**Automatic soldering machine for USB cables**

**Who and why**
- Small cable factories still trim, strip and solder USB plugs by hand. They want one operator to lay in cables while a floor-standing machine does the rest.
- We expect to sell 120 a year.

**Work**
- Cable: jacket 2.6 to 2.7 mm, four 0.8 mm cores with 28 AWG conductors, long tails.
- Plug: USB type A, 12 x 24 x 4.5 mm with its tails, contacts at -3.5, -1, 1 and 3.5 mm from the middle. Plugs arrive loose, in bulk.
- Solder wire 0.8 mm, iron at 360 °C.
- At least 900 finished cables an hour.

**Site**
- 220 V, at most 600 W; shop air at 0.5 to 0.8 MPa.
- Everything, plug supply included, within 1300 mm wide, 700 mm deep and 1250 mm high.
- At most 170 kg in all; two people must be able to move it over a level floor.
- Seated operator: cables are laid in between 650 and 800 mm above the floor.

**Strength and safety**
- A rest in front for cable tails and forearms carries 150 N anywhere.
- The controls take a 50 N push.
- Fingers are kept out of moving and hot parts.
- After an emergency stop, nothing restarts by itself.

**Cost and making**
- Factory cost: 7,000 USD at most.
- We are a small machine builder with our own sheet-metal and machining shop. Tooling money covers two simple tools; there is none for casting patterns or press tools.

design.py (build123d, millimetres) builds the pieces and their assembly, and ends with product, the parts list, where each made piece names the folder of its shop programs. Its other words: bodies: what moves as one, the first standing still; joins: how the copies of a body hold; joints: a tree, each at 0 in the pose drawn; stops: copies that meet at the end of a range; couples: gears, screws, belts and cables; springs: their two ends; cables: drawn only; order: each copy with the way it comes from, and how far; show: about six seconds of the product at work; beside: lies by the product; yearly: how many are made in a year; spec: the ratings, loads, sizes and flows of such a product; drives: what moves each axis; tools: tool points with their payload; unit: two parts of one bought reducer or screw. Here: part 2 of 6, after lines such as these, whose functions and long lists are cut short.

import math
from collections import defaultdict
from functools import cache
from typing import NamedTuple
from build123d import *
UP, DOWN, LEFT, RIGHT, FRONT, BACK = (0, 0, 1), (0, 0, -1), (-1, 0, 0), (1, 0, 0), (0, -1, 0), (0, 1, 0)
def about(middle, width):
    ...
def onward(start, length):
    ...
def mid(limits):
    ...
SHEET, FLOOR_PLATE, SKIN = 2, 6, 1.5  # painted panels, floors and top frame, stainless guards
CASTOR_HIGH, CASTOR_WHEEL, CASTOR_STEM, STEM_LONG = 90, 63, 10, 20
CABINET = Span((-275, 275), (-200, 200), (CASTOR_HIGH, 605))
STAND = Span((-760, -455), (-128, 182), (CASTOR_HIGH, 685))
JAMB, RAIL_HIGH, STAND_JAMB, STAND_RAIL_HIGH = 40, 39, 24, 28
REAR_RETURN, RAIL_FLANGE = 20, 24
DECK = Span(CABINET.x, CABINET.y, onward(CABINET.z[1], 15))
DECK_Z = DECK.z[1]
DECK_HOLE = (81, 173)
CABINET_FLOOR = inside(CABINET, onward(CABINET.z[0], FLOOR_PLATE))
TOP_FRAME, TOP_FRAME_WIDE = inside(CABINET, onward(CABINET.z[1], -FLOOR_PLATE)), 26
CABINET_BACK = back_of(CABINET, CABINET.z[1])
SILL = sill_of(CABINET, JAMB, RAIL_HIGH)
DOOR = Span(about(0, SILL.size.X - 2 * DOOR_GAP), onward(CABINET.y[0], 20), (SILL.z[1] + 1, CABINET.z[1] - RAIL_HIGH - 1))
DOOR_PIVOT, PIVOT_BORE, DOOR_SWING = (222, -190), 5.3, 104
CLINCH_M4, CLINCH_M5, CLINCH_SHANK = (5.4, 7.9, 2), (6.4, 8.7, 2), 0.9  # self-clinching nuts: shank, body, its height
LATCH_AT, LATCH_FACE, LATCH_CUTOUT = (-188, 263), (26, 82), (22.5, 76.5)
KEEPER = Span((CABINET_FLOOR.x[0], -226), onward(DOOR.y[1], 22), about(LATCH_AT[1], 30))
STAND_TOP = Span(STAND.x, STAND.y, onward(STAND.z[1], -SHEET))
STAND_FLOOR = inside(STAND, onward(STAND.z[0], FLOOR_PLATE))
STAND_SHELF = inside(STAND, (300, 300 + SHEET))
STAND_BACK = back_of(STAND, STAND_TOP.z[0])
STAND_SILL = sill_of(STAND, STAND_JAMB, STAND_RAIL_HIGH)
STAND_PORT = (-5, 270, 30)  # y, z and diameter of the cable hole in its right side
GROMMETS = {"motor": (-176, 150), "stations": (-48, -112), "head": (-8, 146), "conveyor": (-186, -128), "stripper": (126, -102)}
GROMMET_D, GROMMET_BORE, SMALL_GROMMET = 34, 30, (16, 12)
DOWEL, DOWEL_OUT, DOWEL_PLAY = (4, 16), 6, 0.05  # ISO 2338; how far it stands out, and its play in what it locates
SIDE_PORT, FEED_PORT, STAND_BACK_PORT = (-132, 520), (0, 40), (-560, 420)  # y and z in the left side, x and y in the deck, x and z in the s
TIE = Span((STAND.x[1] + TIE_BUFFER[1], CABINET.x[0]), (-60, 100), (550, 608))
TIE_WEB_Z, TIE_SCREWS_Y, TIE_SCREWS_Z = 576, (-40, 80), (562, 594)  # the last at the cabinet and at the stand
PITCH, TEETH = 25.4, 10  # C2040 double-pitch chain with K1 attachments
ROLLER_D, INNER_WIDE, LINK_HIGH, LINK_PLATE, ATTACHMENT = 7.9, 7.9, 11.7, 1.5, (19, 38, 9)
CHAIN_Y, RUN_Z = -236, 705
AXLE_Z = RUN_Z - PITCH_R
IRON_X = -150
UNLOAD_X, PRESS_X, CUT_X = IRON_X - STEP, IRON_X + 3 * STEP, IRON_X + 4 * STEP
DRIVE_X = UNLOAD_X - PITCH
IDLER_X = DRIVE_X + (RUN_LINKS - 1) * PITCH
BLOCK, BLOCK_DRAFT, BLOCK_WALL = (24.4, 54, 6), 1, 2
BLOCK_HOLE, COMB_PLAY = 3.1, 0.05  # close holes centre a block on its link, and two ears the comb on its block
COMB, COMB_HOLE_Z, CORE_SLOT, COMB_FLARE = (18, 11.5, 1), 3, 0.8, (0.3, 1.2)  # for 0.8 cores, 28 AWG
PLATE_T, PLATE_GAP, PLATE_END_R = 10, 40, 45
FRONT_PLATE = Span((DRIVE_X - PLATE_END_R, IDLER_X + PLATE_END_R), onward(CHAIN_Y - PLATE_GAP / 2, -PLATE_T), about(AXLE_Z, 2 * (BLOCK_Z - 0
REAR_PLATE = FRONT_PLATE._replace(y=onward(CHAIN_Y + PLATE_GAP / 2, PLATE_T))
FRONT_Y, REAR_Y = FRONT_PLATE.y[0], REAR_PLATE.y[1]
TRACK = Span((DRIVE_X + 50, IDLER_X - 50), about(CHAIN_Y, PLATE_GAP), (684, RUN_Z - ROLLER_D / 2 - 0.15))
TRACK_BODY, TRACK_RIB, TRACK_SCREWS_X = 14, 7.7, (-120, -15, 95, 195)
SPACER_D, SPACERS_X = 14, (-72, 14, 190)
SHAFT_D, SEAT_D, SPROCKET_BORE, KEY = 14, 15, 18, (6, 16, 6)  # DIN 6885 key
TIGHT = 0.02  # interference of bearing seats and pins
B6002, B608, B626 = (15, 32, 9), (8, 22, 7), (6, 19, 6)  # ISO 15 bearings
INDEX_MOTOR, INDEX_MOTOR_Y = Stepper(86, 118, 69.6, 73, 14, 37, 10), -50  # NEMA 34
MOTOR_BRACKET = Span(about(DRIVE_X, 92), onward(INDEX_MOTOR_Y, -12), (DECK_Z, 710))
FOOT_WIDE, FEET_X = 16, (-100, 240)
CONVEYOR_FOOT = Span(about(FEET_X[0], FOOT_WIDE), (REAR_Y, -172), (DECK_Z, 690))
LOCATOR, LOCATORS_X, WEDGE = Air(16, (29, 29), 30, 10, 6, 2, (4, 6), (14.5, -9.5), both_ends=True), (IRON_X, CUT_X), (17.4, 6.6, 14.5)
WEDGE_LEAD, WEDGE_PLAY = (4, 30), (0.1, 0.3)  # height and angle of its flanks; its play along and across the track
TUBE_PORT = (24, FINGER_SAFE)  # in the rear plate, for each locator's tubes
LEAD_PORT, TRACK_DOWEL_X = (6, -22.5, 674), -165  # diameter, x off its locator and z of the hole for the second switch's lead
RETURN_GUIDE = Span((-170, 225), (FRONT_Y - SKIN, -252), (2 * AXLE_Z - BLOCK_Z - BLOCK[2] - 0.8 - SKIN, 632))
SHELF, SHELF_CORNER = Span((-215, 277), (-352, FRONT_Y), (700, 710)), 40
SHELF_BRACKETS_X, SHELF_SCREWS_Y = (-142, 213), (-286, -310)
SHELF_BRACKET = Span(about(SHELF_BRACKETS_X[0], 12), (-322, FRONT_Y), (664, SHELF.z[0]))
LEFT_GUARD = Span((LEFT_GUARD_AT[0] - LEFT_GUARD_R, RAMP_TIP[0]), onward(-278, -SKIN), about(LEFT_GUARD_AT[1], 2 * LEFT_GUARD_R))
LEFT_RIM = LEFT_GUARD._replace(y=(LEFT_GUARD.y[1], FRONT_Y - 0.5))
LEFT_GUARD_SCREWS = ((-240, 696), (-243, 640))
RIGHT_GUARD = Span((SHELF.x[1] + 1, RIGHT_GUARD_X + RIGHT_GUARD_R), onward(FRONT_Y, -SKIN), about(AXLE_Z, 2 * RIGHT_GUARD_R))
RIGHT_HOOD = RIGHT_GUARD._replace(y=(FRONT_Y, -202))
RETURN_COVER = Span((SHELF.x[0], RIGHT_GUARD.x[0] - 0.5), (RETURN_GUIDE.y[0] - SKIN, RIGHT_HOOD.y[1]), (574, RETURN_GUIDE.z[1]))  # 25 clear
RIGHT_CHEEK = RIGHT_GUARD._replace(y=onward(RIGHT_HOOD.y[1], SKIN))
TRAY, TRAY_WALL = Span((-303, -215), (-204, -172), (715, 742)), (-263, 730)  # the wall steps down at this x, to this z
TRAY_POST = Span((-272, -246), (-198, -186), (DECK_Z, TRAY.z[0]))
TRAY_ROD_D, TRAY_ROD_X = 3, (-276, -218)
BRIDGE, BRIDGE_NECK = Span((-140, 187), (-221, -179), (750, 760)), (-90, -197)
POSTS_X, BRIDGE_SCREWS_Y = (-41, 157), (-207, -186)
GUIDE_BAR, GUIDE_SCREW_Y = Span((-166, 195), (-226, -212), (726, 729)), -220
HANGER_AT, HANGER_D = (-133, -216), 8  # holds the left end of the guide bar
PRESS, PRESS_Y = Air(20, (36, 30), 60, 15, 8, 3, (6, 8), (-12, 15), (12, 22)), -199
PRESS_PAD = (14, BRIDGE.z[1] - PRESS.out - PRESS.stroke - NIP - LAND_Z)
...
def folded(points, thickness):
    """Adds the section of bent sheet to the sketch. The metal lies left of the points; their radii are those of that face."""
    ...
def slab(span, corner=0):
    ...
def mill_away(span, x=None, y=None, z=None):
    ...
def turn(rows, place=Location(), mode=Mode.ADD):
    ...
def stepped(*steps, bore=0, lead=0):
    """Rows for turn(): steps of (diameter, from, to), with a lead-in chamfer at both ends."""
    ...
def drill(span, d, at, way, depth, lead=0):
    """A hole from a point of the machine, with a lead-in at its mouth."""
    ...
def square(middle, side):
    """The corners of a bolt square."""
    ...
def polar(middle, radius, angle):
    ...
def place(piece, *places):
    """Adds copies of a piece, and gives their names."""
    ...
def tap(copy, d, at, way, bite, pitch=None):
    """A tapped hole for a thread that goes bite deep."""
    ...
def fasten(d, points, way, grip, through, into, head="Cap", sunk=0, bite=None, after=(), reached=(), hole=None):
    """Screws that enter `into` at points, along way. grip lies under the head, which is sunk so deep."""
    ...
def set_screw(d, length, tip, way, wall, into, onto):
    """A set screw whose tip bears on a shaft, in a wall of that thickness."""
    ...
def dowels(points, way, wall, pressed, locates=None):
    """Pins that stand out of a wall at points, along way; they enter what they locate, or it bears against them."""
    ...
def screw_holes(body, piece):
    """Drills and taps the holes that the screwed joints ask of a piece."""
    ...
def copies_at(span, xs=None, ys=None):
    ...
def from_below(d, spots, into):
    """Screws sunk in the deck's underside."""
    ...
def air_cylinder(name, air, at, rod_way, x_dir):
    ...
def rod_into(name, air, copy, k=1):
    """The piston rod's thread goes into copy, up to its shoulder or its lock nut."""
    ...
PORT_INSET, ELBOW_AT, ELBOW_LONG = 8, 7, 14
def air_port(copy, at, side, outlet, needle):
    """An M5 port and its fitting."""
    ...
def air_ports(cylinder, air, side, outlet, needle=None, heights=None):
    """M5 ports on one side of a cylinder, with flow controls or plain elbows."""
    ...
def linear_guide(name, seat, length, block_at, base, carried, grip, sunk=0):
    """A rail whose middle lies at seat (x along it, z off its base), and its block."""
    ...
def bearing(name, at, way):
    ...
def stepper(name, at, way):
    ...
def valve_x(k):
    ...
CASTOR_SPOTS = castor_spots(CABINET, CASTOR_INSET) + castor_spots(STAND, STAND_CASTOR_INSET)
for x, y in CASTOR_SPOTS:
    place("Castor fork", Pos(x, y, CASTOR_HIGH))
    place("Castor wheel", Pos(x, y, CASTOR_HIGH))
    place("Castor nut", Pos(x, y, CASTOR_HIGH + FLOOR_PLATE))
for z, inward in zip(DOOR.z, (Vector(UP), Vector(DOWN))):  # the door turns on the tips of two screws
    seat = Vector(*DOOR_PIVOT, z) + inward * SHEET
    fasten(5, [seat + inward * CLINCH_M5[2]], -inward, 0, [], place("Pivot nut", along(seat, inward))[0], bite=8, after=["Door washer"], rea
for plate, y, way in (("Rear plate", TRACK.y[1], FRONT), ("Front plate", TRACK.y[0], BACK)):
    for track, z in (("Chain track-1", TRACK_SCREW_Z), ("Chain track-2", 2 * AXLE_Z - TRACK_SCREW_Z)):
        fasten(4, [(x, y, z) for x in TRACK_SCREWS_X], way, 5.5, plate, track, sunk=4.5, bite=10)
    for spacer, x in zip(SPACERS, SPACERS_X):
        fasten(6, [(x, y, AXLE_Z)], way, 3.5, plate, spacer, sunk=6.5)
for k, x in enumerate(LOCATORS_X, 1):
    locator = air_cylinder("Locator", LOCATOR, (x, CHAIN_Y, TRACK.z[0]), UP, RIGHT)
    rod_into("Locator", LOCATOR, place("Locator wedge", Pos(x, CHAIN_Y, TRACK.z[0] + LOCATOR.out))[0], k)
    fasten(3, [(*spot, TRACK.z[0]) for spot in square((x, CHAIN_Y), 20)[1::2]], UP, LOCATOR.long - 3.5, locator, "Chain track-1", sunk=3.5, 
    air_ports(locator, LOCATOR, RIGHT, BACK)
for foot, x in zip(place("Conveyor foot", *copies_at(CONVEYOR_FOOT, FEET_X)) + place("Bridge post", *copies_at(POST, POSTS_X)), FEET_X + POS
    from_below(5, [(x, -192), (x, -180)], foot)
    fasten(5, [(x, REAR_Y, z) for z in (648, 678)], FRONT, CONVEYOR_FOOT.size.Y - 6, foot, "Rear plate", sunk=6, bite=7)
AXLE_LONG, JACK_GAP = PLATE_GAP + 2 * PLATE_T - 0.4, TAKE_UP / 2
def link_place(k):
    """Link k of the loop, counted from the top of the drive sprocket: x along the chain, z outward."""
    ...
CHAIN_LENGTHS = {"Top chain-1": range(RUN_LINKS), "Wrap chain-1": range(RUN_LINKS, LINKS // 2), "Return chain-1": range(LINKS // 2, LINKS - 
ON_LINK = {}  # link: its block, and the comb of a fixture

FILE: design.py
for chain, links in CHAIN_LENGTHS.items():
    for k in links:
        seat = link_place(k) * Pos(0, 0, ATTACHMENT[2])
        plane = Plane(seat)
        ON_LINK[k] = place("Fixture" if k % 2 else "Spacer block", seat)
        fasten(3, [plane.from_local_coords((0, y, 0)) for y in about(0, PITCH)], -plane.z_dir, 3, ON_LINK[k][0], chain, bite=3, hole=BLOCK_HOLE)
        if k % 2:
            ON_LINK[k] += place("Comb", seat * Pos(0, BLOCK[1] / 2 + COMB[2], 0) * Rot(90, 0, 0))
            fasten(2.2, [plane.from_local_coords((0, BLOCK[1] / 2, COMB_HOLE_Z))], FRONT, COMB[2], ON_LINK[k][1], ON_LINK[k][0], "Tapping", bite=4)

place("Shelf", SHELF)
for bracket, x in zip(place("Shelf bracket", *copies_at(SHELF_BRACKET, SHELF_BRACKETS_X)), SHELF_BRACKETS_X):
    fasten(5, [(x, FRONT_Y, z) for z in (672, 690)], FRONT, 4.5, "Front plate", bracket, sunk=5.5)
    fasten(3, [(x, y, SHELF.z[0]) for y in SHELF_SCREWS_Y], DOWN, SHELF.size.Z, "Shelf", bracket, "Flat", bite=6)
LYING_COMBS = place("Comb", *[Pos(x, y, SHELF.z[1]) * Rot(0, 0, angle) * Pos(0, -COMB[1] / 2, 0) for x, y, angle in SPARE_COMBS])
place("Cranked key", Pos(*CRANKED_KEY[0], SHELF.z[1]))
for name, span in {"Left guard": LEFT_GUARD, "Left rim": LEFT_RIM, "Right guard": RIGHT_GUARD, "Right hood": RIGHT_HOOD, "Right cheek": RIGHT_CHEEK, "Tray": TRAY, "Tray post": TRAY_POST}.items():
    place(name, span)
place("Guard spacer", *[along((x, FRONT_Y, z), FRONT) for x, z in LEFT_GUARD_SCREWS])
for k, (x, z) in enumerate(LEFT_GUARD_SCREWS, 1):
    fasten(4, [(x, FRONT_Y, z)], BACK, FRONT_Y - LEFT_GUARD.y[0], ["Left guard", f"Guard spacer-{k}"], "Front plate")
fasten(4, [(IDLER_X + 14, FRONT_Y, z) for z in about(AXLE_Z, 56)], BACK, SKIN, "Right guard", "Front plate", "Button")
place("Tray rod", along((TRAY_ROD_X[0], TRAY.y[0] + TRAY_ROD_D, TRAY.z[0] + SKIN + TRAY_ROD_D / 2), RIGHT))
from_below(5, [(x, mid(TRAY_POST.y)) for x in about(mid(TRAY_POST.x), 14)], "Tray post")
fasten(3, [(x, mid(TRAY_POST.y), TRAY.z[0]) for x in about(mid(TRAY_POST.x), 14)], DOWN, SKIN, "Tray", "Tray post", "Button")

# Bridge, core grip, core press and core clamp
for name, span in {"Bridge": BRIDGE, "Guide bar": GUIDE_BAR, "Grip pad": GRIP_PAD, "Anvil": ANVIL, "Cable sensor": CABLE_SENSOR, "Clamp bracket": CLAMP_BRACKET, "Clamp finger": FINGER}.items():
    place(name, span)
POST_NOSE = 5
for k, x in enumerate(POSTS_X, 1):
    fasten(5, [(x, y, BRIDGE.z[0]) for y in BRIDGE_SCREWS_Y], DOWN, BRIDGE.size.Z, "Bridge", f"Bridge post-{k}", bite=10)
    fasten(3, [(x, GUIDE_SCREW_Y, GUIDE_BAR.z[1])], DOWN, POST_NOSE, f"Bridge post-{k}", "Guide bar", bite=3)
fasten(3, [(*HANGER_AT, GUIDE_BAR.z[1])], DOWN, 27, ["Bridge", *place("Bar hanger", Pos(*HANGER_AT, GUIDE_BAR.z[1]))], "Guide bar", sunk=BRIDGE.z[1] - GUIDE_BAR.z[1] - 27, bite=3)
fasten(4, [(x, REAR_Y, 703) for x in about(PRESS_X, 14)], FRONT, ANVIL.size.Y - 5, "Anvil", "Rear plate", sunk=5, bite=9)
fasten(3, [(mid(CABLE_SENSOR.x), REAR_Y, z) for z in (701, 709)], FRONT, CABLE_SENSOR.size.Y, "Cable sensor", "Rear plate", bite=7)
air_ports(air_cylinder("Grip", GRIP, GRIP_AT, DOWN, RIGHT), GRIP, LEFT, BACK, "Meter-in needle", (9,))  # single-acting, so the air is throttled on its way in
GRIP_TOP_Z = GRIP_AT[2] + GRIP.long  # in a pocket under the bridge, with whose top its two screws end flush
fasten(3, [(CUT_X + 9 * side, GRIP_AT[1] - 3.5 * side, GRIP_TOP_Z) for side in (-1, 1)], UP, GRIP.long - 5, "Grip cylinder", "Bridge", sunk=5, bite=4)
rod_into("Grip", GRIP, "Grip pad")
air_ports(air_cylinder("Press", PRESS, (PRESS_X, PRESS_Y, BRIDGE.z[1]), DOWN, RIGHT), PRESS, LEFT, BACK, "Needle", (14, 42))
fasten(4, [(x, PRESS_Y - 9, BRIDGE.z[1]) for x in about(PRESS_X, 25)], DOWN, PRESS.long - 4, "Press cylinder", "Bridge", sunk=4, bite=9)
rod_into("Press", PRESS, place("Press pad", Pos(PRESS_X, PRESS_Y, BRIDGE.z[1] - PRESS.out - PRESS_PAD[1]))[0])
air_ports(air_cylinder("Clamp", CLAMP, (*CLAMP_AT, CLAMP_BRACKET.z[1]), DOWN, RIGHT), CLAMP, FRONT, RIGHT, "Brass needle", (12, 54))
tap("Clamp bracket", PEN_NOSE[0], (*CLAMP_AT, CLAMP_BRACKET.z[1]), DOWN, PEN_NOSE[2], PEN_NOSE[1])
rod_into("Clamp", CLAMP, "Clamp finger")
place("Guide pin", Pos(*CLAMP_PIN_AT, FINGER_ARM_Z))
place("Guide bush", Pos(*CLAMP_PIN_AT, CLAMP_BRACKET.z[0]))
fasten(4, [(-133, -206, BRIDGE.z[1]), (-121, -213, BRIDGE.z[1])], DOWN, CLAMP_BRACKET.size.Z, "Clamp bracket", "Bridge", bite=8)

# Stripper; to change its blades, three screws are undone from above and it is drawn out to the rear. It goes back against three pins
for name, span in {"Strip base": STRIP_BASE, "Strip carriage": STRIP_CARRIAGE, "Strip wall": STRIP_WALL, "Strip cap": STRIP_CAP, "Ram": RAM, "Lower jaw": LOWER_JAW,
                   "Strip bracket": STRIP_BRACKET, "Stop post": STOP_POST, "Scrap tray": SCRAP_TRAY}.items():
    place(name, span)
fasten(5, [(*spot, DECK_Z) for spot in STRIP_BASE_SCREWS], DOWN, 8, "Strip base", "Deck", sunk=STRIP_BASE.size.Z - 8)
PIN_R = DOWEL[0] / 2
dowels([(STRIPPER_X + 12, STRIP_BASE.y[0] - PIN_R, DECK_Z), *[(STRIP_BASE.x[0] - PIN_R, y, DECK_Z) for y in STRIP_PINS]], UP, DECK.size.Z, "Deck")
SHORT_RAIL = STRIP_RAIL_Y[1] - STRIP_RAIL_Y[0]
linear_guide("Stripper", along((STRIPPER_X, mid(STRIP_RAIL_Y), STRIP_BASE.z[1]), UP, BACK), SHORT_RAIL, STRIP_BLOCK_Y - mid(STRIP_RAIL_Y), "Strip base", "Strip carriage", 5, 5)
linear_guide("Stripper", along((STRIPPER_X, STRIP_WALL.y[0], mid(RAM_RAIL_Z)), FRONT, UP), SHORT_RAIL, RAM_BLOCK_Z - mid(RAM_RAIL_Z), "Strip wall", "Ram", 27, 18)
fasten(5, [(x, mid(STRIP_WALL.y), STRIP_WALL.z[0]) for x in about(STRIPPER_X, 32)], UP, 4.5, "Strip carriage", "Strip wall", sunk=5.5)
fasten(5, [(x, mid(STRIP_WALL.y), STRIP_WALL.z[1]) for x in about(STRIPPER_X, 28)], DOWN, 4.5, "Strip cap", "Strip wall", sunk=5.5, bite=11)
fasten(4, [(*spot, LOWER_JAW.z[0]) for spot in JAW_SCREWS], UP, 5.5, "Strip carriage", "Lower jaw", sunk=4.5)
air_ports(air_cylinder("Cutter", CUTTER, (STRIPPER_X, CUTTER_Y, STRIP_CAP.z[1]), DOWN, RIGHT), CUTTER, RIGHT, BACK, "Needle")
fasten(4, [(*spot, STRIP_CAP.z[1]) for spot in square((STRIPPER_X, CUTTER_Y), 34)], DOWN, CUTTER.long - 4, "Cutter cylinder", "Strip cap", sunk=4, bite=9)
rod_into("Cutter", CUTTER, "Ram")
BLADE_T, STRIP_Y = BLADE[2], CUT_Y - 2 * BLADE[2]  # the stripping blades stand a blade and a shim ahead of the cut


def blade_place(y, edge_z, upper, flat_ahead=False):
    """A blade whose flat face lies at y; its own y runs from the edge to its back."""
    return along((CUT_X, y, edge_z), BACK if flat_ahead else FRONT, LEFT if upper == flat_ahead else RIGHT)


LOWER_BLADES = place("Blade", blade_place(CUT_Y, LOWER_EDGE_Z, False), blade_place(STRIP_Y, LOWER_EDGE_Z, False))
UPPER_BLADES = place("Blade", blade_place(CUT_Y + SHEAR_GAP, UPPER_EDGE_Z - SHEAR_OVERLAP, True, True), blade_place(STRIP_Y + SHEAR_GAP, UPPER_EDGE_Z, True))
LOWER_SCREW_Z, UPPER_SCREW_Z = LOWER_EDGE_Z - BLADE_SLOT_Z, UPPER_EDGE_Z - SHEAR_OVERLAP / 2 + BLADE_SLOT_Z
SHIMS = place("Blade shim", *[along((CUT_X, y, z), FRONT, RIGHT) for y, z in ((CUT_Y - BLADE_T, LOWER_SCREW_Z), *[(RAM.y[0] - k * BLADE_T, UPPER_SCREW_Z) for k in (1, 2)])])
fasten(3, [(x, CUT_Y, LOWER_SCREW_Z) for x in about(CUT_X, BLADE_SLOTS)], BACK, 3 * BLADE_T, LOWER_BLADES + SHIMS[:1], "Lower jaw", "Button", bite=6)
fasten(3, [(x, RAM.y[0], UPPER_SCREW_Z) for x in about(CUT_X, BLADE_SLOTS)], BACK, 4 * BLADE_T, UPPER_BLADES + SHIMS[1:], "Ram", "Button", bite=4)
air_ports(air_cylinder("Strip", STRIP, STRIP_AT, FRONT, RIGHT), STRIP, RIGHT, DOWN, "Needle")
rod_into("Strip", STRIP, "Strip wall")
fasten(4, [(x, STRIP_BRACKET.y[0], z) for x, z in square(STRIP_AT[::2], 24)[1::2]], FRONT, STRIP_BRACKET.size.Y, "Strip bracket", "Strip cylinder", bite=4)
fasten(5, [(x, mid(STRIP_BRACKET.y), STRIP_BASE.z[1]) for x in about(STRIP_AT[0], 20)], UP, 8, "Strip base", "Strip bracket", sunk=6)
from_below(5, [(STOP_ROD_AT[0], y) for y in about(mid(STOP_POST.y), 12)], "Stop post")
place("Stop rod", along((STOP_ROD_AT[0], STOP_ROD_Y[0], STOP_ROD_AT[1]), BACK))
LEVER_STUD = STOP_POST.z[1] + 2 - STOP_ROD_AT[1] - STOP_ROD_D / 2
for name in ("Stop lever", "Stop lever stud"):
    place(name, Pos(STOP_ROD_AT[0], mid(STOP_POST.y), STOP_POST.z[1] + 2) * Rot(0, 0, STOP_LEVER_ANGLE))
tap("Stop post", 5, (STOP_ROD_AT[0], mid(STOP_POST.y), STOP_POST.z[1]), DOWN, LEVER_STUD)
place("Scrap tray end", SCRAP_END, SCRAP_END._replace(y=onward(SCRAP_TRAY.y[0], -SKIN)))
dowels([(x, SCRAP_END.y[1] + PIN_R + 0.5, DECK_Z) for x in about(mid(SCRAP_TRAY.x), 32)], UP, DECK.size.Z, "Deck")  # the tray lifts out over these
place("Air jet", along(SCRAP_JET_AT, RIGHT))  # blows offcuts and stripped ends into the tray
tap("Bridge post", 5, SCRAP_JET_AT, RIGHT, FOOT_WIDE)

# Plug track, shuttle and unloader
for name, span in {"Table": TABLE, "Plug track": PLUG_TRACK, "Track cover": TRACK_COVER, "Pusher": PUSHER, "Shuttle bracket": SHUTTLE_BRACKET, "Dross cup": DROSS_CUP,
                   "Dross lid": DROSS_LID, "Nozzle holder": NOZZLE_HOLDER, "Unloader seat": UNLOADER_SEAT, "Unloader fork": FORK, "Ejector": EJECTOR}.items():
    place(name, span)
for leg, (x, y) in zip(place("Table leg", *copies_at(TABLE_LEG, *zip(*TABLE_LEGS))), TABLE_LEGS):
    from_below(5, [(u, y) for u in about(x, 12)], leg)
    fasten(5, [(u, y, TABLE.z[0]) for u in about(x, 12)], DOWN, 4.5, "Table", leg, sunk=5.5)
dowels([(TRACK_HOLES_X[1], y, TABLE.z[1]) for y in TRACK_DOWELS_Y], UP, TABLE.size.Z, "Table", "Plug track")
NEST_SENSOR_SEAT = (IRON_X, NEST_SENSOR_Y, PLUG_TRACK.z[0])  # it looks up at the plug's shell, from just under the floor
place("Nest sensor", along((IRON_X, NEST_SENSOR_Y, PLUG_FLOOR_Z - 0.3), DOWN))
place("Sensor nut", along(NEST_SENSOR_SEAT, DOWN, BACK))
tap("Plug track", NEST_SENSOR[0], NEST_SENSOR_SEAT, UP, PLUG_FLOOR_Z - PLUG_TRACK.z[0], NEST_SENSOR[1])
fasten(3, [(x, y, TABLE.z[1]) for x in TRACK_HOLES_X for y in (-145, -116, -56)], DOWN, TRACK_COVER.z[1] - TABLE.z[1], ["Track cover", "Plug track"], "Table", bite=6.5)
fasten(4, [(x, mid(SHUTTLE_BRACKET.y), SHUTTLE_BRACKET.z[0]) for x in TRACK_HOLES_X], UP, SHUTTLE_BRACKET.z[0] - TABLE.z[0], ["Table", "Plug track"], "Shuttle bracket", bite=8)
air_ports(air_cylinder("Shuttle", SHUTTLE, (IRON_X, SHUTTLE_BRACKET.y[1], SHUTTLE_Z), FRONT, RIGHT), SHUTTLE, UP, LEFT, "Needle")
tap("Shuttle bracket", PEN_NOSE[0], (IRON_X, SHUTTLE_BRACKET.y[1], SHUTTLE_Z), FRONT, PEN_NOSE[2], PEN_NOSE[1])
rod_into("Shuttle", SHUTTLE, "Pusher")
dowels([(x, mid(DROSS_CUP.y), TABLE.z[1]) for x in about(mid(DROSS_CUP.x), 16)], UP, TABLE.size.Z, "Table", "Dross cup")  # the cup lifts off these
fasten(3, [(DROSS_CUP.x[1] - DROSS_BACK / 2, y, DROSS_CUP.z[1]) for y in about(mid(DROSS_CUP.y), 14)], DOWN, SKIN, "Dross lid", "Dross cup", "Button")
NOZZLE_X, NOZZLE_Z = mid(NOZZLE_HOLDER.x), NOZZLE_MOUTH[2]
UNION, TUBE_END_AT = (8, 5, 18), (FEED_AT[0] - sum(WIRE_GUIDE), WIRE_Y, WIRE_Z)  # the ends of the solder tube; the union's diameter, grip and length
fasten(3, [(NOZZLE_X, y, TABLE.z[1]) for y in about(mid(NOZZLE_HOLDER.y), 12)], UP, TABLE.size.Z - 3.5, "Table", "Nozzle holder", sunk=3.5, bite=5.5)
place("Solder nozzle", along((NOZZLE_X, NOZZLE_END_Y, NOZZLE_Z), BACK, UP))
place("Tube union", along((NOZZLE_X, NOZZLE_END_Y - UNION[1], NOZZLE_Z), BACK, UP))
set_screw(3, 5, (NOZZLE_X, mid(NOZZLE_HOLDER.y), NOZZLE_Z + NOZZLE_D / 2), DOWN, NOZZLE_HOLDER.z[1] - NOZZLE_Z - NOZZLE_D / 2, "Nozzle holder", "Solder nozzle")
air_ports(air_cylinder("Unloader", UNLOADER, (UNLOAD_X, UNLOADER_Y, UNLOADER_FACE_Z), UP, RIGHT), UNLOADER, RIGHT, BACK, "Needle")
fasten(3, [(*spot, UNLOADER_SEAT.z[1]) for spot in square((UNLOAD_X, UNLOADER_Y), 16)[1::2]], DOWN, UNLOADER.long - 3.5, "Unloader cylinder", "Unloader seat", sunk=3.5)
fasten(4, [(UNLOAD_X, REAR_Y, z) for z in (633, 645)], FRONT, UNLOADER_SEAT.size.Y - 5, "Unloader seat", "Rear plate", sunk=5)
fasten(3, [(UNLOAD_X, UNLOADER_Y, FORK.z[1] - SKIN)], DOWN, SKIN, "Unloader fork", "Unloader rod", "Button")

# Soldering head
for name, span in {"Head base": HEAD_BASE, "Front block": FRONT_BLOCK, "Rear block": REAR_BLOCK, "Motor plate": MOTOR_PLATE, "Carriage": CARRIAGE, "Column": COLUMN,
                   "Head plate": HEAD_PLATE, "Head slide": SLIDE, "Iron clamp": IRON_CLAMP, "Fume post": FUME_POST, "Fume ring": FUME_RING}.items():
    place(name, span)
from_below(5, [(x, y) for x in about(SCREW_X, 36) for y in (-40, 102)], "Head base")
for name, span, apart in (("Front block", FRONT_BLOCK, 48), ("Rear block", REAR_BLOCK, 48), ("Motor plate", MOTOR_PLATE, 30)):
    fasten(4, [(x, mid(span.y), span.z[0]) for x in about(SCREW_X, apart)], UP, 6, "Head base", name, sunk=6)
LONG_RAIL, LIFT_RAIL = HEAD_RAIL_Y[1] - HEAD_RAIL_Y[0], HEAD_RAIL_Z[1] - HEAD_RAIL_Z[0]
for x in HEAD_RAILS_X:
    linear_guide("Traverse", along((x, mid(HEAD_RAIL_Y), HEAD_BASE.z[1]), UP, BACK), LONG_RAIL, mid(CARRIAGE.y) - mid(HEAD_RAIL_Y), "Head base", "Carriage", CARRIAGE_WING - 1, 1)
place("Ball screw", along((SCREW_X, 0, SCREW_Z), BACK, RIGHT))
place("Ball nut", along((SCREW_X, CARRIAGE.y[1], SCREW_Z), BACK, RIGHT))
NUT_BOLTS = [polar((SCREW_X, SCREW_Z), BALL_NUT[4] / 2, angle) for angle in (45, 135, 225, 315)]
fasten(4, [(x, CARRIAGE.y[1], z) for x, z in NUT_BOLTS], FRONT, BALL_NUT[3], "Ball nut", "Carriage", bite=8)
bearing("Screw bearing", (SCREW_X, FRONT_BLOCK.y[1], SCREW_Z), FRONT)
bearing("Screw bearing", (SCREW_X, THRUST_Y, SCREW_Z), BACK)
bearing("Screw bearing", (SCREW_X, REAR_BLOCK.y[1], SCREW_Z), FRONT)
place("Bearing cap", BEARING_CAP)
fasten(3, [(x, REAR_BLOCK.y[1], SCREW_Z) for x in about(SCREW_X, CAP_SCREWS)], FRONT, BEARING_CAP.size.Y, "Bearing cap", "Rear block", bite=5)
place("Bearing nut", along((SCREW_X, REAR_BLOCK.y[1], SCREW_Z), BACK))
place("Screw coupling", along((SCREW_X, SCREW_COUPLING_Y[0], SCREW_Z), BACK, RIGHT))
stepper("Traverse", (SCREW_X, MOTOR_PLATE.y[1], SCREW_Z), FRONT)
fasten(4, [(x, MOTOR_PLATE.y[1], z) for x, z in square((SCREW_X, SCREW_Z), TRAVERSE_MOTOR.bolts)], FRONT, TRAVERSE_MOTOR.flange, "Traverse motor", "Motor plate", bite=7)

for name, y, way in (("Front block", FRONT_BLOCK.y[1], BACK), ("Rear block", REAR_BLOCK.y[0], FRONT)):
    place("Buffer", along((HEAD_RAILS_X[0], y, BUFFER_Z), way))
    tap(name, 4, (HEAD_RAILS_X[0], y, BUFFER_Z), -Vector(way), 6)
    proud = HARD_STOP_OUT - 5  # a cap screw's head is the hard stop
    fasten(5, [(HARD_STOP_X, y, BUFFER_Z)], -Vector(way), proud, [], name, bite=16 - proud, after=place("Stop nut", along((HARD_STOP_X, y, BUFFER_Z), way, UP)))
HOME_SENSOR_Y, HOME_SENSOR_LONG = REAR_BLOCK.y[0] - HOME_SENSOR_OUT, 42
place("Home sensor", along((HEAD_RAILS_X[1], HOME_SENSOR_Y, BUFFER_Z), BACK))
place("Lock nut", along((HEAD_RAILS_X[1], REAR_BLOCK.y[1], BUFFER_Z), BACK, UP))
tap("Rear block", 8, (HEAD_RAILS_X[1], REAR_BLOCK.y[1], BUFFER_Z), FRONT, REAR_BLOCK.size.Y, 1)
COLUMN_FOOT = 10
fasten(5, [(mid(COLUMN.x), y, COLUMN.z[0]) for y in about(mid(COLUMN_LEG), 35)], DOWN, COLUMN_FOOT, "Column", "Carriage", bite=10)
fasten(5, [(mid(COLUMN.x), COLUMN.y[0], z) for z in (860, 875, 890)], BACK, 4.5, "Head plate", "Column", sunk=5.5, bite=11)
linear_guide("Lift", along((HEAD_X, HEAD_RAIL_SEAT_Y, mid(HEAD_RAIL_Z)), FRONT, UP), LIFT_RAIL, HEAD_BLOCK_Z - mid(HEAD_RAIL_Z), "Head plate", "Head slide", 17, 6)
air_ports(air_cylinder("Lift", LIFT, (HEAD_X, LIFT_Y, LIFT_Z), DOWN, RIGHT), LIFT, RIGHT, DOWN, "Needle", (16, 62))
LIFT_BACK_Y = LIFT_Y + LIFT.section[1] / 2
fasten(4, [(x, LIFT_BACK_Y, LIFT_Z + 8) for x in about(HEAD_X, 17)], BACK, LIFT.section[1] - 4, "Lift cylinder", "Head plate", sunk=4, bite=9)
fasten(5, [(HEAD_X, LIFT_Y, LIFT_Z - LIFT.out)], UP, LIFT_Z - LIFT.out - SLIDE_WINDOW[1], [], "Lift rod", bite=8, after=["Head slide"])
place("Float nut", Pos(HEAD_X, LIFT_Y, FLOAT_NUT_Z))
place("Float spring", Pos(HEAD_X, LIFT_Y, SPRING_SEAT_Z))
fasten(5, [(*ARM_SCREW_AT, IRON_CLAMP.z[0])], DOWN, IRON_CLAMP.size.Z, "Iron clamp", "Head slide", bite=9)
SLIT = 1.5
fasten(3, [(IRON_X + SLIT / 2, IRON_Y - IRON_D / 2 - 3.5, mid(IRON_CLAMP.z))], RIGHT, 11.5, "Iron clamp", "Iron clamp", sunk=IRON_X + SLIT / 2 - IRON_CLAMP.x[0] - 11.5, bite=8.5)
for name in ("Iron handle", "Iron barrel", "Tip"):
    place(name, Pos(IRON_X, IRON_Y, TIP_Z))
BARREL_D, COLLAR_D, TIP_SCREW_Z = 9, 12, TIP_LONG - 8
set_screw(3, 3, (IRON_X - TIP_SHANK / 2 + TIP_FLAT, IRON_Y, TIP_Z + TIP_SCREW_Z), RIGHT, (COLLAR_D - TIP_SHANK) / 2 + TIP_FLAT, "Iron barrel", "Tip")
ABSORBER_TIP_Z = STOP_LUG_TOP + LIFT.stroke
place("Shock absorber", Pos(*ABSORBER_AT, ABSORBER_TIP_Z))
place("Lock nut", Pos(*ABSORBER_AT, IRON_CLAMP.z[1]) * Rot(0, 0, 30))
tap("Iron clamp", 8, (*ABSORBER_AT, IRON_CLAMP.z[1]), DOWN, IRON_CLAMP.size.Z, 1)
FUME_SCREWS = [(mid(FUME_POST.x), y) for y in about(mid(FUME_POST.y), 12)]
from_below(5, FUME_SCREWS, "Fume post")
fasten(4, [(mid(FUME_RING.x), IRON_Y, FUME_RING.z[0])], DOWN, 5, "Fume ring", "Fume post", sunk=FUME_RING.size.Z - 5)
place("Fume pipe", along((FUME_PIPE_X[0], IRON_Y, FUME_Z), RIGHT))
set_screw(4, 6, (mid(FUME_RING.x), IRON_Y - FUME_PIPE_D / 2, FUME_Z), BACK, (FUME_RING.size.Y - FUME_PIPE_D) / 2, "Fume ring", "Fume pipe")
place("Air jet", along(AIR_JET_AT, RIGHT))  # blows spent solder off the tip into the dross cup
tap("Fume post", 5, AIR_JET_AT, RIGHT, FUME_POST.size.X)
place("Fume hose", Pos(HOSE_PATH[0]))
place("Hose tie", along((HOSE_TIE_X, IRON_Y, FUME_Z), RIGHT, (0, -1, 1)))

# Solder feeder and spools
place("Feeder bracket", FEEDER)
place("Pinch lever", LEVER)
from_below(4, [(x, mid((FEEDER.y[0], FEEDER_FACE_Y))) for x in about(mid(FEEDER.x), 40)], "Feeder bracket")
stepper("Feed", (FEED_AT[0], FEEDER.y[0], FEED_AT[1]), BACK)
fasten(3, [(x, FEEDER.y[0], z) for x, z in square(FEED_AT, FEED_MOTOR.bolts)], FRONT, 4, "Feeder bracket", "Feed motor", sunk=4, bite=4)
place("Feed roller", along((FEED_AT[0], FEEDER_FACE_Y + 0.5, FEED_AT[1]), BACK, RIGHT))
set_screw(3, 4, (FEED_AT[0], FEEDER_FACE_Y + 4, FEED_AT[1] - FEED_MOTOR.shaft / 2 + 0.5), UP, (ROLLER_FEED_D - FEED_MOTOR.shaft) / 2 + 0.5, "Feed roller", "Feed rotor")
place("Tube end", along(TUBE_END_AT, LEFT))
tap("Feeder bracket", 3, TUBE_END_AT, RIGHT, WIRE_GUIDE[1])
place("Lever pivot", along((LEVER_PIVOT_X, FEEDER_FACE_Y, PINCH_Z), BACK))
tap("Feeder bracket", 4, (LEVER_PIVOT_X, FEEDER_FACE_Y, PINCH_Z), FRONT, 6)
bearing("Pinch bearing", (FEED_AT[0], LEVER.y[1], PINCH_Z), BACK)
fasten(6, [(FEED_AT[0], LEVER.y[1], PINCH_Z)], FRONT, B626[2], "Pinch bearing inner ring", "Pinch lever", bite=6)
LEVER_SPRING_AT = (LEVER_SPRING_X, LEVER.y[0] + 4, LEVER.z[1] - 2)
place("Lever spring", Pos(LEVER_SPRING_AT))
fasten(3, [(*LEVER_SPRING_AT[:2], FEEDER.z[1])], DOWN, 0, [], "Feeder bracket", bite=20, after=["Lever spring"])
place("Spool pin", Pos(*SPOOLS_AT[0], DECK_Z))
from_below(5, SPOOLS_AT[:1], "Spool pin")
for spool, coil, spot in zip(("Spool", "Spare spool"), ("Solder coil", "Spare coil"), SPOOLS_AT):
    place(spool, Pos(*spot, DECK_Z))
    place(coil, Pos(*spot, DECK_Z))

# Operator panel and lamp
place("Pole", Pos(*POLE_AT, DECK_Z + 2))
place("Pole flange", Pos(*POLE_AT, DECK_Z), Pos(*POLE_AT, HOUSING.z[0] - FLANGE_T))
for name, span in {"Housing band": HOUSING, "Housing front": HOUSING_FRONT, "Housing back": HOUSING_BACK}.items():
    place(name, span)
fasten(5, [(*spot, DECK_Z) for spot in square(POLE_AT, FLANGE_BOLTS)], UP, DECK.size.Z, "Deck", "Pole flange-1", bite=5)
fasten(5, [(*spot, HOUSING.z[0]) for spot in square(POLE_AT, FLANGE_BOLTS)], DOWN, SKIN, "Housing band", "Pole flange-2", "Button", bite=6.5, reached=((0, 0, 25), (0, 70, 0)))
LUGS_X, LUG_SCREWS = (mid(HOUSING_LUG.x), 2 * POLE_AT[0] - mid(HOUSING_LUG.x)), 126
for lug, x in zip(place("Housing lug", *copies_at(HOUSING_LUG, LUGS_X)), LUGS_X):
    fasten(4, [(x, HOUSING.y[1], z) for z in about(mid(HOUSING.z), LUG_SCREWS)], FRONT, SKIN, "Housing back", lug, "Button", bite=4.5)
SILL_LUG_Z = HOUSING.z[0] + SKIN + HOUSING_LUG.size.X / 2  # a third lug ties the housing's floor to its back, behind the pole
SILL_LUG = place("Housing lug", Pos(POLE_AT[0] - HOUSING_LUG.size.Z / 2, mid(HOUSING_LUG.y), SILL_LUG_Z) * Rot(0, 90, 0))[0]
fasten(4, [(x, HOUSING.y[1], SILL_LUG_Z) for x in about(POLE_AT[0], LUG_SCREWS)], FRONT, SKIN, "Housing back", SILL_LUG, "Button", bite=4.5)
for name in ("Touch screen", "Display"):
    place(name, along((POLE_AT[0], HOUSING_FRONT.y[0], SCREEN_Z), FRONT, RIGHT))
for x in SCREEN_CLAMPS_X:
    for side in (1, -1):
        seat = along((POLE_AT[0] + x, HOUSING_FRONT.y[0] + SCREEN_DEEP, SCREEN_Z + side * SCREEN_CUTOUT[1] / 2), BACK, (-side, 0, 0))
        fasten(4, [Plane(seat).from_local_coords((0, -8, 0))], FRONT, SHEET, place("Screen clamp", seat), "Touch screen", "Button")
BUTTONS = {name: along((BUTTONS_X + (k - 2) * BUTTON_PITCH, HOUSING_FRONT.y[0], BUTTON_Z), FRONT, RIGHT) for k, name in enumerate(("Start button", "Halt button", "Reset button", "Step button", "Stop button"))}
BUTTONS["Buzzer"] = Pos(*BUZZER_AT, HOUSING.z[1])
for name, where in BUTTONS.items():
    place(name, where)
    place("Button body", where)
    place("Button nut", where * Pos(0, 0, -SKIN) * Rot(180, 0, 0))
for name in ("Lamp base", "Gooseneck"):
    place(name, Pos(*NECK_PATH[0][:2], DECK_Z))
LAMP_HEAD = ("Lamp cap", "Lamp body", "Lamp switch", "Lamp bezel", "Lamp lens")
for name in LAMP_HEAD:
    place(name, along(NECK_PATH[-1], LAMP_AIM, Vector(LAMP_AIM).cross(Vector(DOWN))))
from_below(4, [(x, NECK_PATH[0][1]) for x in about(NECK_PATH[0][0], 30)], "Lamp base")


def on_chute(distance, lift=0):
    """A place on the chute's floor, so far up its slope; x points downhill."""
    return Pos(CHUTE_KNEE_X, FEED_Y, PLUG_FLOOR_Z) * Rot(0, CHUTE_SLOPE, 0) * Pos(-distance, 0, lift)


# Bowl feeder and chute
BOWL_PARTS = ("Bowl base", "Bowl coil", "Bowl springs", "Bowl cover", "Bowl", "Bowl track")
for name in BOWL_PARTS:
    place(name, Pos(*BOWL_AT, STAND.z[1] + BOWL_SHIM))
BOWL_FEET = [polar((0, 0), BOWL_FEET_R, 90 * k - 15) for k in range(4)]
for x, y in BOWL_FEET:
    foot = Vector(*BOWL_AT, STAND.z[1]) + Vector(x, y)
    fasten(6, [foot + Vector(UP) * BOWL_SHIM], UP, SHEET + BOWL_SHIM, ["Stand top", *place("Bowl shim", Pos(foot))], "Bowl base", reached=((0, 0, -30), (0, -320, 0)))
place("Bowl controller", BOWL_CONTROLLER)
fasten(4, [(x, STAND_BACK.y[0], mid(BOWL_CONTROLLER.z)) for x in about(mid(BOWL_CONTROLLER.x), 80)], FRONT, SHEET, "Stand back", "Bowl controller", "Button")
place("Tie plate", TIE)
TIE_NUTS = [Vector(CABINET.x[0] + SHEET, y, TIE_SCREWS_Z[0]) for y in TIE_SCREWS_Y]
for seat in TIE_NUTS:
    fasten(5, [seat + Vector(LEFT) * CLINCH_SHANK], RIGHT, 2 * SHEET - CLINCH_SHANK, "Tie plate", place("Tie nut", along(seat, RIGHT))[0], "Button", bite=4.9)
    buffer, = place("Tie buffer", along((STAND.x[1], seat.Y, TIE_SCREWS_Z[1]), RIGHT))
    fasten(6, [(TIE.x[0], seat.Y, TIE_SCREWS_Z[1])], LEFT, SHEET, "Tie plate", buffer, "Button", bite=6)
    fasten(6, [(STAND.x[1], seat.Y, TIE_SCREWS_Z[1])], RIGHT, SHEET, "Stand right side", buffer, "Button", bite=6, reached=((-30, 0, 0), (0, -320, 0)))
place("Chute floor", CHUTE)
place("Chute strip", CHUTE)
FRONT_CHEEK, CHEEK = CHUTE._replace(y=onward(CHUTE.y[0], -SHEET)), CHUTE._replace(y=onward(CHUTE.y[1], SHEET))
place("Chute front cheek", FRONT_CHEEK)
place("Chute cheek", CHEEK)
CHEEK_SCREWS_X = (-191, -179)
for cheek, y, way in (("Chute front cheek", CHUTE.y[0], BACK), ("Chute cheek", CHUTE.y[1], FRONT)):
    fasten(4, [(x, y, mid(TABLE.z)) for x in CHEEK_SCREWS_X], way, SHEET, cheek, "Table", "Button", bite=6)
LUG_Y = INLET_WIDE / 2 + SHEET + CHUTE_LUG[1] / 2
for distance in (*CHUTE_BRIDGES, CHUTE_SENSOR):
    lug = place("Chute lug", on_chute(distance, CHUTE_HIGH - CHUTE_LUG[2]) * Pos(0, LUG_Y, 0))[0]
    top = Plane(on_chute(distance, CHUTE_HIGH))
    held, grip = ("Queue sensor", 10) if distance == CHUTE_SENSOR else ("Chute bridge", SHEET)
    fasten(4, [top.from_local_coords((0, LUG_Y, 0))], -top.z_dir, grip, place(held, Location(top)), lug, bite=6)

# Controls
place("Control panel", PANEL)
for spacer, (x, z) in zip(place("Spacer", *[along((x, PANEL.y[1], z), BACK) for x, z in PANEL_SPACERS]), PANEL_SPACERS):
    fasten(6, [(x, CABINET_BACK.y[0], z)], FRONT, SHEET, "Cabinet back", spacer, "Button", bite=8)
    fasten(6, [(x, PANEL.y[1], z)], BACK, PANEL.size.Y, "Control panel", spacer, "Button", bite=8)
place("DIN rail", DIN_RAIL)
fasten(4, [(x, PANEL_Y, mid(DIN_RAIL.z)) for x in (-200, 0, 200)], BACK, 1, "DIN rail", "Control panel", "Button", bite=4)
for name, (x, *_) in ON_RAIL.items():
    place(name, along((x, DIN_RAIL.y[0], mid(DIN_RAIL.z)), FRONT, RIGHT))
EAR = 10
for name, (x, z, _, high, _) in ON_PANEL.items():
    for u in (x, x + DRIVER_PITCH) if name == "Small driver" else (x,):
        fasten(4, [(u, PANEL_Y, v) for v in about(z, high + EAR)], BACK, 3, place(name, along((u, PANEL_Y, z), FRONT, RIGHT)), "Control panel", bite=5)
place("Valve board", along((BOARD_AT[0], PANEL.y[1] - STANDOFF, BOARD_AT[1]), FRONT, RIGHT))
BOARD_POSTS = [(BOARD_AT[0] + x, BOARD_AT[1] + z) for x in about(0, BOARD_HOLES[0]) for z in about(0, BOARD_HOLES[1])]
for post, (x, z) in zip(place("Standoff", *[along((x, PANEL.y[1], z), FRONT) for x, z in BOARD_POSTS]), BOARD_POSTS):
    fasten(3, [(x, PANEL.y[1] - STANDOFF, z)], BACK, BOARD[2], "Valve board", post, bite=4.4)
place("Valve manifold", along((MANIFOLD_AT[0], PANEL_Y, MANIFOLD_AT[1]), FRONT, RIGHT))
MANIFOLD = (VALVES * VALVE_PITCH + 30, 58, 25)
fasten(4, [(x, PANEL_Y, MANIFOLD_AT[1]) for x in about(MANIFOLD_AT[0], MANIFOLD[0] - 12)], BACK, MANIFOLD[2], "Valve manifold", "Control panel", bite=5)
VALVE_FACE_Y = PANEL_Y - MANIFOLD[2] - VALVE[2]
for z, outlet in zip(VALVE_PORTS, (DOWN, UP)):  # no hand reaches the locators, so their exhaust is throttled on its way into their valve
    air_port("Valve manifold-1", Vector(MANIFOLD_AT[0] + valve_x(LOCATOR_VALVE), VALVE_FACE_Y, MANIFOLD_AT[1] + z), Vector(FRONT), Vector(outlet), "Meter-in needle")
for name, span in (("Soldering station", STATION), ("Fume filter", FUME_BOX)):
    place(name, span)
    fasten(4, [(x, y, span.z[0]) for x, y in square((mid(span.x), mid(span.y)), 100)[1::2]], UP, FLOOR_PLATE, "Cabinet floor", name, "Button")
place("Regulator", along((REGULATOR_AT[0], CABINET.y[1], REGULATOR_AT[1]), BACK, LEFT))
REGULATOR_NUTS = [Vector(x, CABINET_BACK.y[0], REGULATOR_AT[1] + 30) for x in about(REGULATOR_AT[0], 56)]
for seat in REGULATOR_NUTS:
    fasten(4, [seat + Vector(BACK) * CLINCH_SHANK], FRONT, 2 * SHEET - CLINCH_SHANK, "Regulator", place("Regulator nut", along(seat, FRONT))[0], "Button", bite=3)
GLANDS, GLAND_HOLE = (AIR_GLAND_AT, MAINS_GLAND_AT, BOWL_GLAND_AT), 16.4
for back, (x, z) in [*[(CABINET_BACK, spot) for spot in GLANDS], (STAND_BACK, STAND_BACK_PORT)]:
    place("Gland", along((x, back.y[1], z), BACK))
    place("Gland nut", along((x, back.y[0], z), FRONT))
EARTHS = {"Cabinet back": along((-146, CABINET_BACK.y[0], 118), FRONT, RIGHT), "Door": along((190, DOOR_PIVOT[1], DOOR.z[0] + SHEET), UP, RIGHT),
          "Stand back": along((-650, STAND_BACK.y[0], 470), FRONT, LEFT), "Deck": along((230, 0, DECK.z[0]), DOWN, RIGHT)}  # on bare metal; the deck has a screw for a stud
EARTH_STACK = {"Earth stud": -SHEET, "Lock washer": 0, "Earth lug": 0.6, "Earth nut": 1.6}
ON_EARTH = {sheet: [place(name, seat * Pos(0, 0, height))[0] for name, height in EARTH_STACK.items() if sheet != "Deck" or name in ("Lock washer", "Earth lug")] for sheet, seat in EARTHS.items()}
fasten(5, [EARTHS["Deck"].position], UP, EARTH_STACK["Earth nut"], [], "Deck", "Button", bite=8, after=ON_EARTH["Deck"])
PLUG_AT = (MAINS_GLAND_AT[0], 330, 14)
place("Mains plug", along(PLUG_AT, BACK, RIGHT))


# ================================================================ cabinet and stand
def side_section(case, jamb, hand):
    """A side wall with its front and rear returns; hand is 0 for the left one."""
    wall, inward = case.x[hand], 1 - 2 * hand
    points = [(wall + inward * REAR_RETURN, case.y[1]), (wall, case.y[1], 2 * SHEET), (wall, case.y[0], 2 * SHEET), (wall + inward * jamb, case.y[0])]
    folded(points[::inward], SHEET)


def make_left_side():
    with BuildPart() as side:
        with BuildSketch(face_of(CABINET, "z")):
            side_section(CABINET, JAMB, 0)
        extrude(amount=CABINET.size.Z)
        drill(CABINET, FUME_PIPE_D + 3, (CABINET.x[0], *HOSE_PORT), RIGHT, SHEET)
        drill(CABINET, SMALL_GROMMET[0], (CABINET.x[0], *SIDE_PORT), RIGHT, SHEET)
        for seat in TIE_NUTS:
            drill(CABINET, CLINCH_M5[0], seat, LEFT, SHEET)
    return side.part


def make_right_side():
    count, pitch, wide, long = VENT_SLOTS
    with BuildPart() as side:
        with BuildSketch(face_of(CABINET, "z")):
            side_section(CABINET, JAMB, 1)
        extrude(amount=CABINET.size.Z)
        with BuildSketch(face_of(CABINET, "x", CABINET_FLOOR.x[1])):  # air inlets
            with Locations((0, 220), (0, 500)), GridLocations(pitch, 0, count, 1):
                SlotOverall(long, wide, rotation=90)
        extrude(amount=SHEET, mode=Mode.SUBTRACT)
    return side.part


def make_cabinet_back():
    with BuildPart() as back:
        slab(CABINET_BACK)
        for x, z in GLANDS:
            drill(CABINET_BACK, GLAND_HOLE, (x, CABINET_BACK.y[0], z), BACK, SHEET)
        for seat in REGULATOR_NUTS:
            drill(CABINET_BACK, CLINCH_M4[0], seat, BACK, SHEET)
        drill(CABINET_BACK, 5, EARTHS["Cabinet back"].position, BACK, SHEET)
        screw_holes(back, "Cabinet back")
    return back.part


def make_cabinet_floor():
    with BuildPart() as floor:
        slab(CABINET_FLOOR, 2 * SHEET)
        with BuildSketch(face_of(CABINET_FLOOR, "z")):
            with Locations(CASTOR_SPOTS[:4]):
                Circle(CASTOR_STEM / 2 + 0.25)
            with Locations((mid(FUME_BOX.x), mid(FUME_BOX.y) + 10)), GridLocations(12, 0, 6, 1):  # the fume fan blows out here
                SlotOverall(60, 6, rotation=90)
        extrude(amount=FLOOR_PLATE, mode=Mode.SUBTRACT)
        screw_holes(floor, "Cabinet floor")
    return floor.part


def make_top_frame():
    with BuildPart() as frame:
        with BuildSketch():
            RectangleRounded(TOP_FRAME.size.X, TOP_FRAME.size.Y, 2 * SHEET)
            RectangleRounded(TOP_FRAME.size.X - 2 * TOP_FRAME_WIDE, TOP_FRAME.size.Y - 2 * TOP_FRAME_WIDE, 10, mode=Mode.SUBTRACT)
        extrude(amount=TOP_FRAME.size.Z)
        screw_holes(frame, "Top frame")
    return frame.part


def rail_section(sill):
    folded([(sill.y[1], sill.z[1]), (sill.y[0], sill.z[1], 2 * SHEET), (sill.y[0], sill.z[0])], SHEET)


def make_door_rail():
    with BuildPart() as rail:
        with BuildSketch(face_of(SILL, "x")):
            rail_section(SILL)
        extrude(amount=SILL.size.X)
        for x in (-DOOR_PIVOT[0], DOOR_PIVOT[0]):
            drill(SILL, PIVOT_BORE, (x, DOOR_PIVOT[1], SILL.z[1]), DOWN, SHEET)
    return rail.part


def make_door():
    relief = 2 * SHEET + 1
    with BuildPart() as door:
        with BuildSketch(face_of(DOOR, "z", DOOR.z[0] + relief)):
            folded([(DOOR.x[0], DOOR.y[1]), (DOOR.x[0], DOOR.y[0], 2 * SHEET), (DOOR.x[1], DOOR.y[0], 2 * SHEET), (DOOR.x[1], DOOR.y[1])], SHEET)
        extrude(amount=DOOR.size.Z - 2 * relief)
        with BuildSketch(face_of(DOOR, "x", DOOR.x[0] + relief)):
            folded([(DOOR.y[1], DOOR.z[1]), (DOOR.y[0], DOOR.z[1], 2 * SHEET), (DOOR.y[0], DOOR.z[0], 2 * SHEET), (DOOR.y[1], DOOR.z[0])], SHEET)
        extrude(amount=DOOR.size.X - 2 * relief)
        with BuildSketch(face_of(DOOR, "y", DOOR.y[0] + SHEET)):
            with Locations(LATCH_AT):
                RectangleRounded(*LATCH_CUTOUT, 1)
        extrude(amount=SHEET, mode=Mode.SUBTRACT)
        drill(DOOR, CLINCH_M5[0], (*DOOR_PIVOT, DOOR.z[0]), UP, DOOR.size.Z)
        drill(DOOR, 5, EARTHS["Door"].position, DOWN, SHEET)
    return door.part


def make_keeper():  # the door shuts on its front, the latch cam draws on its back
    with BuildPart() as keeper:
        with BuildSketch(face_of(KEEPER, "z")):
            folded([(KEEPER.x[0], KEEPER.y[1]), (KEEPER.x[0], KEEPER.y[0], 2 * SHEET), (KEEPER.x[1], KEEPER.y[0])], SHEET)
        extrude(amount=KEEPER.size.Z)
    return keeper.part


def stand_side(hand):
    with BuildPart() as side:
        with BuildSketch(face_of(STAND, "z")):
            side_section(STAND, STAND_JAMB, hand)
        extrude(amount=STAND.size.Z - SHEET)
        if hand:
            drill(STAND, STAND_PORT[2], (STAND.x[1], *STAND_PORT[:2]), LEFT, SHEET)
            screw_holes(side, "Stand right side")
    return side.part


def make_tie_plate():  # keeps the stand from tipping; one flange goes down the cabinet, the other up the stand
    with BuildPart() as tie:
        with BuildSketch(face_of(TIE, "y")):
            folded([(TIE.x[0], TIE.z[1]), (TIE.x[0], TIE_WEB_Z, 2 * SHEET), (TIE.x[1] - SHEET, TIE_WEB_Z, SHEET), (TIE.x[1] - SHEET, TIE.z[0])], SHEET)
        extrude(amount=TIE.size.Y)
        screw_holes(tie, "Tie plate")
    return tie.part


def make_stand_left_side():
    return stand_side(0)


def make_stand_right_side():
    return stand_side(1)


def make_stand_back():
    with BuildPart() as back:
        slab(STAND_BACK)
        drill(STAND_BACK, GLAND_HOLE, (STAND_BACK_PORT[0], STAND.y[1], STAND_BACK_PORT[1]), FRONT, SHEET)
        drill(STAND_BACK, 5, EARTHS["Stand back"].position, BACK, SHEET)
        screw_holes(back, "Stand back")
    return back.part


def make_stand_rail():
    with BuildPart() as rail:
        with BuildSketch(face_of(STAND_SILL, "x")):
            rail_section(STAND_SILL)
        extrude(amount=STAND_SILL.size.X)
    return rail.part


def make_stand_floor():
    with BuildPart() as floor:
        slab(STAND_FLOOR, 2 * SHEET)
        for spot in CASTOR_SPOTS[4:]:
            drill(STAND_FLOOR, CASTOR_STEM + 0.5, (*spot, STAND_FLOOR.z[0]), UP, FLOOR_PLATE)
    return floor.part


def make_stand_shelf():
    with BuildPart() as shelf:
        slab(STAND_SHELF, 2 * SHEET)
    return shelf.part


def make_stand_top():
    with BuildPart() as top:
        slab(STAND_TOP, 2 * SHEET)
        drill(STAND_TOP, SMALL_GROMMET[0], (*BOWL_AT, STAND_TOP.z[0]), UP, SHEET)
        screw_holes(top, "Stand top")
    return top.part


def make_deck():
    with BuildPart() as deck:
        slab(DECK, 2 * SHEET)
        with BuildSketch(face_of(DECK, "z")):
            with Locations(list(GROMMETS.values())):
                Circle(GROMMET_D / 2)
            with Locations(POLE_AT):
                Circle(POLE_D / 2 - POLE_WALL)
            with Locations(FEED_PORT):
                Circle(SMALL_GROMMET[0] / 2)
            with Locations(DECK_HOLE, LAMP_PORT):
                Circle(5)
        extrude(amount=DECK.size.Z, mode=Mode.SUBTRACT)
        screw_holes(deck, "Deck")
    return deck.part


def make_control_panel():
    with BuildPart() as panel:
        slab(PANEL)
        for x, z in BOARD_POSTS:
            drill(PANEL, STANDOFF_D, (x, PANEL_Y, z), BACK, PANEL.size.Y)
        screw_holes(panel, "Control panel")
    return panel.part


# ================================================================ conveyor
def side_plate(span, piece, inward):
    """The blocks ride on its straight edges and swing clear of its round ends."""
    inner = span.y[inward == BACK]
    with BuildPart() as plate:
        with BuildSketch(face_of(span, "y")):
            with Locations((mid(span.x), AXLE_Z)):
                SlotOverall(span.size.X, 2 * PLATE_END_R)
            low, high = about(AXLE_Z, 2 * PLATE_END_R)
            outline([(DRIVE_X + 20, low), (DRIVE_X + 44, span.z[0]), (IDLER_X - 44, span.z[0]), (IDLER_X - 20, low), (IDLER_X - 20, high), (IDLER_X - 44, span.z[1]), (DRIVE_X + 44, span.z[1]), (DRIVE_X + 20, high)])
            window((IDLER_X - SEAT_D / 2 - JACK_GAP, span.x[1] + 10), about(AXLE_Z, SEAT_D + 0.2), 4.5, Mode.SUBTRACT)
            with Locations((DRIVE_X, AXLE_Z)):
                Circle(B6002[1] / 2 - 2, mode=Mode.SUBTRACT)
            if inward == FRONT:
                with Locations([(x + LOCATOR.section[0] / 2 + ELBOW_AT, TRACK.z[0] - LOCATOR.long / 2) for x in LOCATORS_X]):
                    SlotOverall(*TUBE_PORT, rotation=90, mode=Mode.SUBTRACT)
                with Locations([(x + LEAD_PORT[1], LEAD_PORT[2]) for x in LOCATORS_X]):
                    Circle(LEAD_PORT[0] / 2, mode=Mode.SUBTRACT)
                window(about(UNLOAD_X, EJECTOR_GUIDE), (EJECTOR.z[0] - EJECTOR_GUIDE, span.z[1] + 10), 1.4, Mode.SUBTRACT)
        extrude(amount=PLATE_T)
        if inward == FRONT:
            with BuildSketch(face_of(span, "y")) as keyway:
                window(TABLE_KEY, (TABLE.z[0] - 4.5, span.z[1] + 10), 4.2)
                window(about(UNLOAD_X, EJECTOR_NOTCH), (EJECTOR.z[0] - EJECTOR_NOTCH / 2, span.z[1] + 10), 4.2)
            extrude(keyway.sketch, amount=KEYWAY_DEEP, mode=Mode.SUBTRACT)
        drill(span, B6002[1] - TIGHT, (DRIVE_X, inner, AXLE_Z), -Vector(inward), B6002[2], lead=0.4)
        screw_holes(plate, piece)
    return plate.part


def make_front_plate():
    return side_plate(FRONT_PLATE, "Front plate", BACK)


def make_rear_plate():
    return side_plate(REAR_PLATE, "Rear plate", FRONT)


def make_chain_track():  # the rollers run on its rib
    with BuildPart() as track:
        slab(TRACK._replace(z=onward(TRACK.z[0], TRACK_BODY)))
        with BuildSketch(face_of(TRACK, "z")):  # the rib's tapered ends lead the chain on
            (left, right), (front, back) = TRACK.x, about(CHAIN_Y, TRACK_RIB)
            outline([(left, front + 1), (left + 8, front), (right - 8, front), (right, front + 1), (right, back - 1), (right - 8, back), (left + 8, back), (left, back - 1)])
        extrude(amount=TRACK.size.Z)
        with BuildSketch(face_of(TRACK, "z")):
            with Locations([(x, CHAIN_Y) for x in LOCATORS_X]):
                RectangleRounded(WEDGE[0] + WEDGE_PLAY[0], WEDGE[1] + WEDGE_PLAY[1], 2.2)
        extrude(amount=TRACK.size.Z, mode=Mode.SUBTRACT)
        for x in LOCATORS_X:
            mill_away(TRACK, x=about(x, WEDGE[0] + 1), z=(TRACK.z[0] + TRACK_BODY, TRACK.z[1]))
        screw_holes(track, "Chain track")
    return track.part

def make_locator_wedge():  # rises between the two rollers of a fixture's link
    (long, wide, high), drop = WEDGE, WEDGE_LEAD[0]
    crest = long / 2 - drop * math.tan(math.radians(WEDGE_LEAD[1]))
    with BuildPart() as wedge:
        with BuildSketch(Plane.XZ):
            outline([(-long / 2, 0), (long / 2, 0), (long / 2, high - drop), (crest, high), (-crest, high), (-long / 2, high - drop)])
        extrude(amount=wide / 2, both=True)
        with BuildSketch():
            RectangleRounded(long, wide, 2.5)
        extrude(amount=high, mode=Mode.INTERSECT)
        screw_holes(wedge, "Locator wedge")
    return wedge.part


def make_spacer():
    with BuildPart() as spacer:
        turn(stepped((SPACER_D, 0, PLATE_GAP), lead=0.5))
        screw_holes(spacer, "Spacer")
    return spacer.part


def make_conveyor_foot():
    with BuildPart() as foot:
        slab(CONVEYOR_FOOT)
        screw_holes(foot, "Conveyor foot")
    return foot.part


def make_return_guide():
    with BuildPart() as guide:
        with BuildSketch(face_of(RETURN_GUIDE, "x")):
            folded([(RETURN_GUIDE.y[0], RETURN_GUIDE.z[1]), (RETURN_GUIDE.y[0], RETURN_GUIDE.z[0], 2 * SKIN), (RETURN_GUIDE.y[1], RETURN_GUIDE.z[0])], SKIN)
        extrude(amount=RETURN_GUIDE.size.X)
        screw_holes(guide, "Return guide")
    return guide.part


def make_return_cover():  # keeps fingers and cables out of the return run; its end closes on the hood
    (left, right), (front, back), (low, high), relief = *RETURN_COVER, 2 * SKIN + 1
    with BuildPart() as cover:
        with BuildSketch(face_of(RETURN_COVER, "x")):
            folded([(front, high), (front, low, 2 * SKIN), (back, low)], SKIN)
        extrude(amount=RETURN_COVER.size.X - relief)
        with BuildSketch(face_of(RETURN_COVER, "y")):
            folded([(right - 2 * relief, low), (right, low, 2 * SKIN), (right, RIGHT_HOOD.z[0] + SKIN)], SKIN)
        extrude(amount=RETURN_COVER.size.Y - relief)
        screw_holes(cover, "Return cover")
    return cover.part


def make_motor_bracket():
    with BuildPart() as bracket:
        with BuildSketch(face_of(MOTOR_BRACKET, "y")):
            (left, right), (low, high) = MOTOR_BRACKET.x, MOTOR_BRACKET.z
            outline([(left, low), (right, low), (right, high, 6), (left, high, 6)])
            with Locations((DRIVE_X, AXLE_Z)):
                Circle(INDEX_MOTOR.pilot / 2 + 0.05, mode=Mode.SUBTRACT)
        extrude(amount=MOTOR_BRACKET.size.Y)
        screw_holes(bracket, "Motor bracket")
    return bracket.part
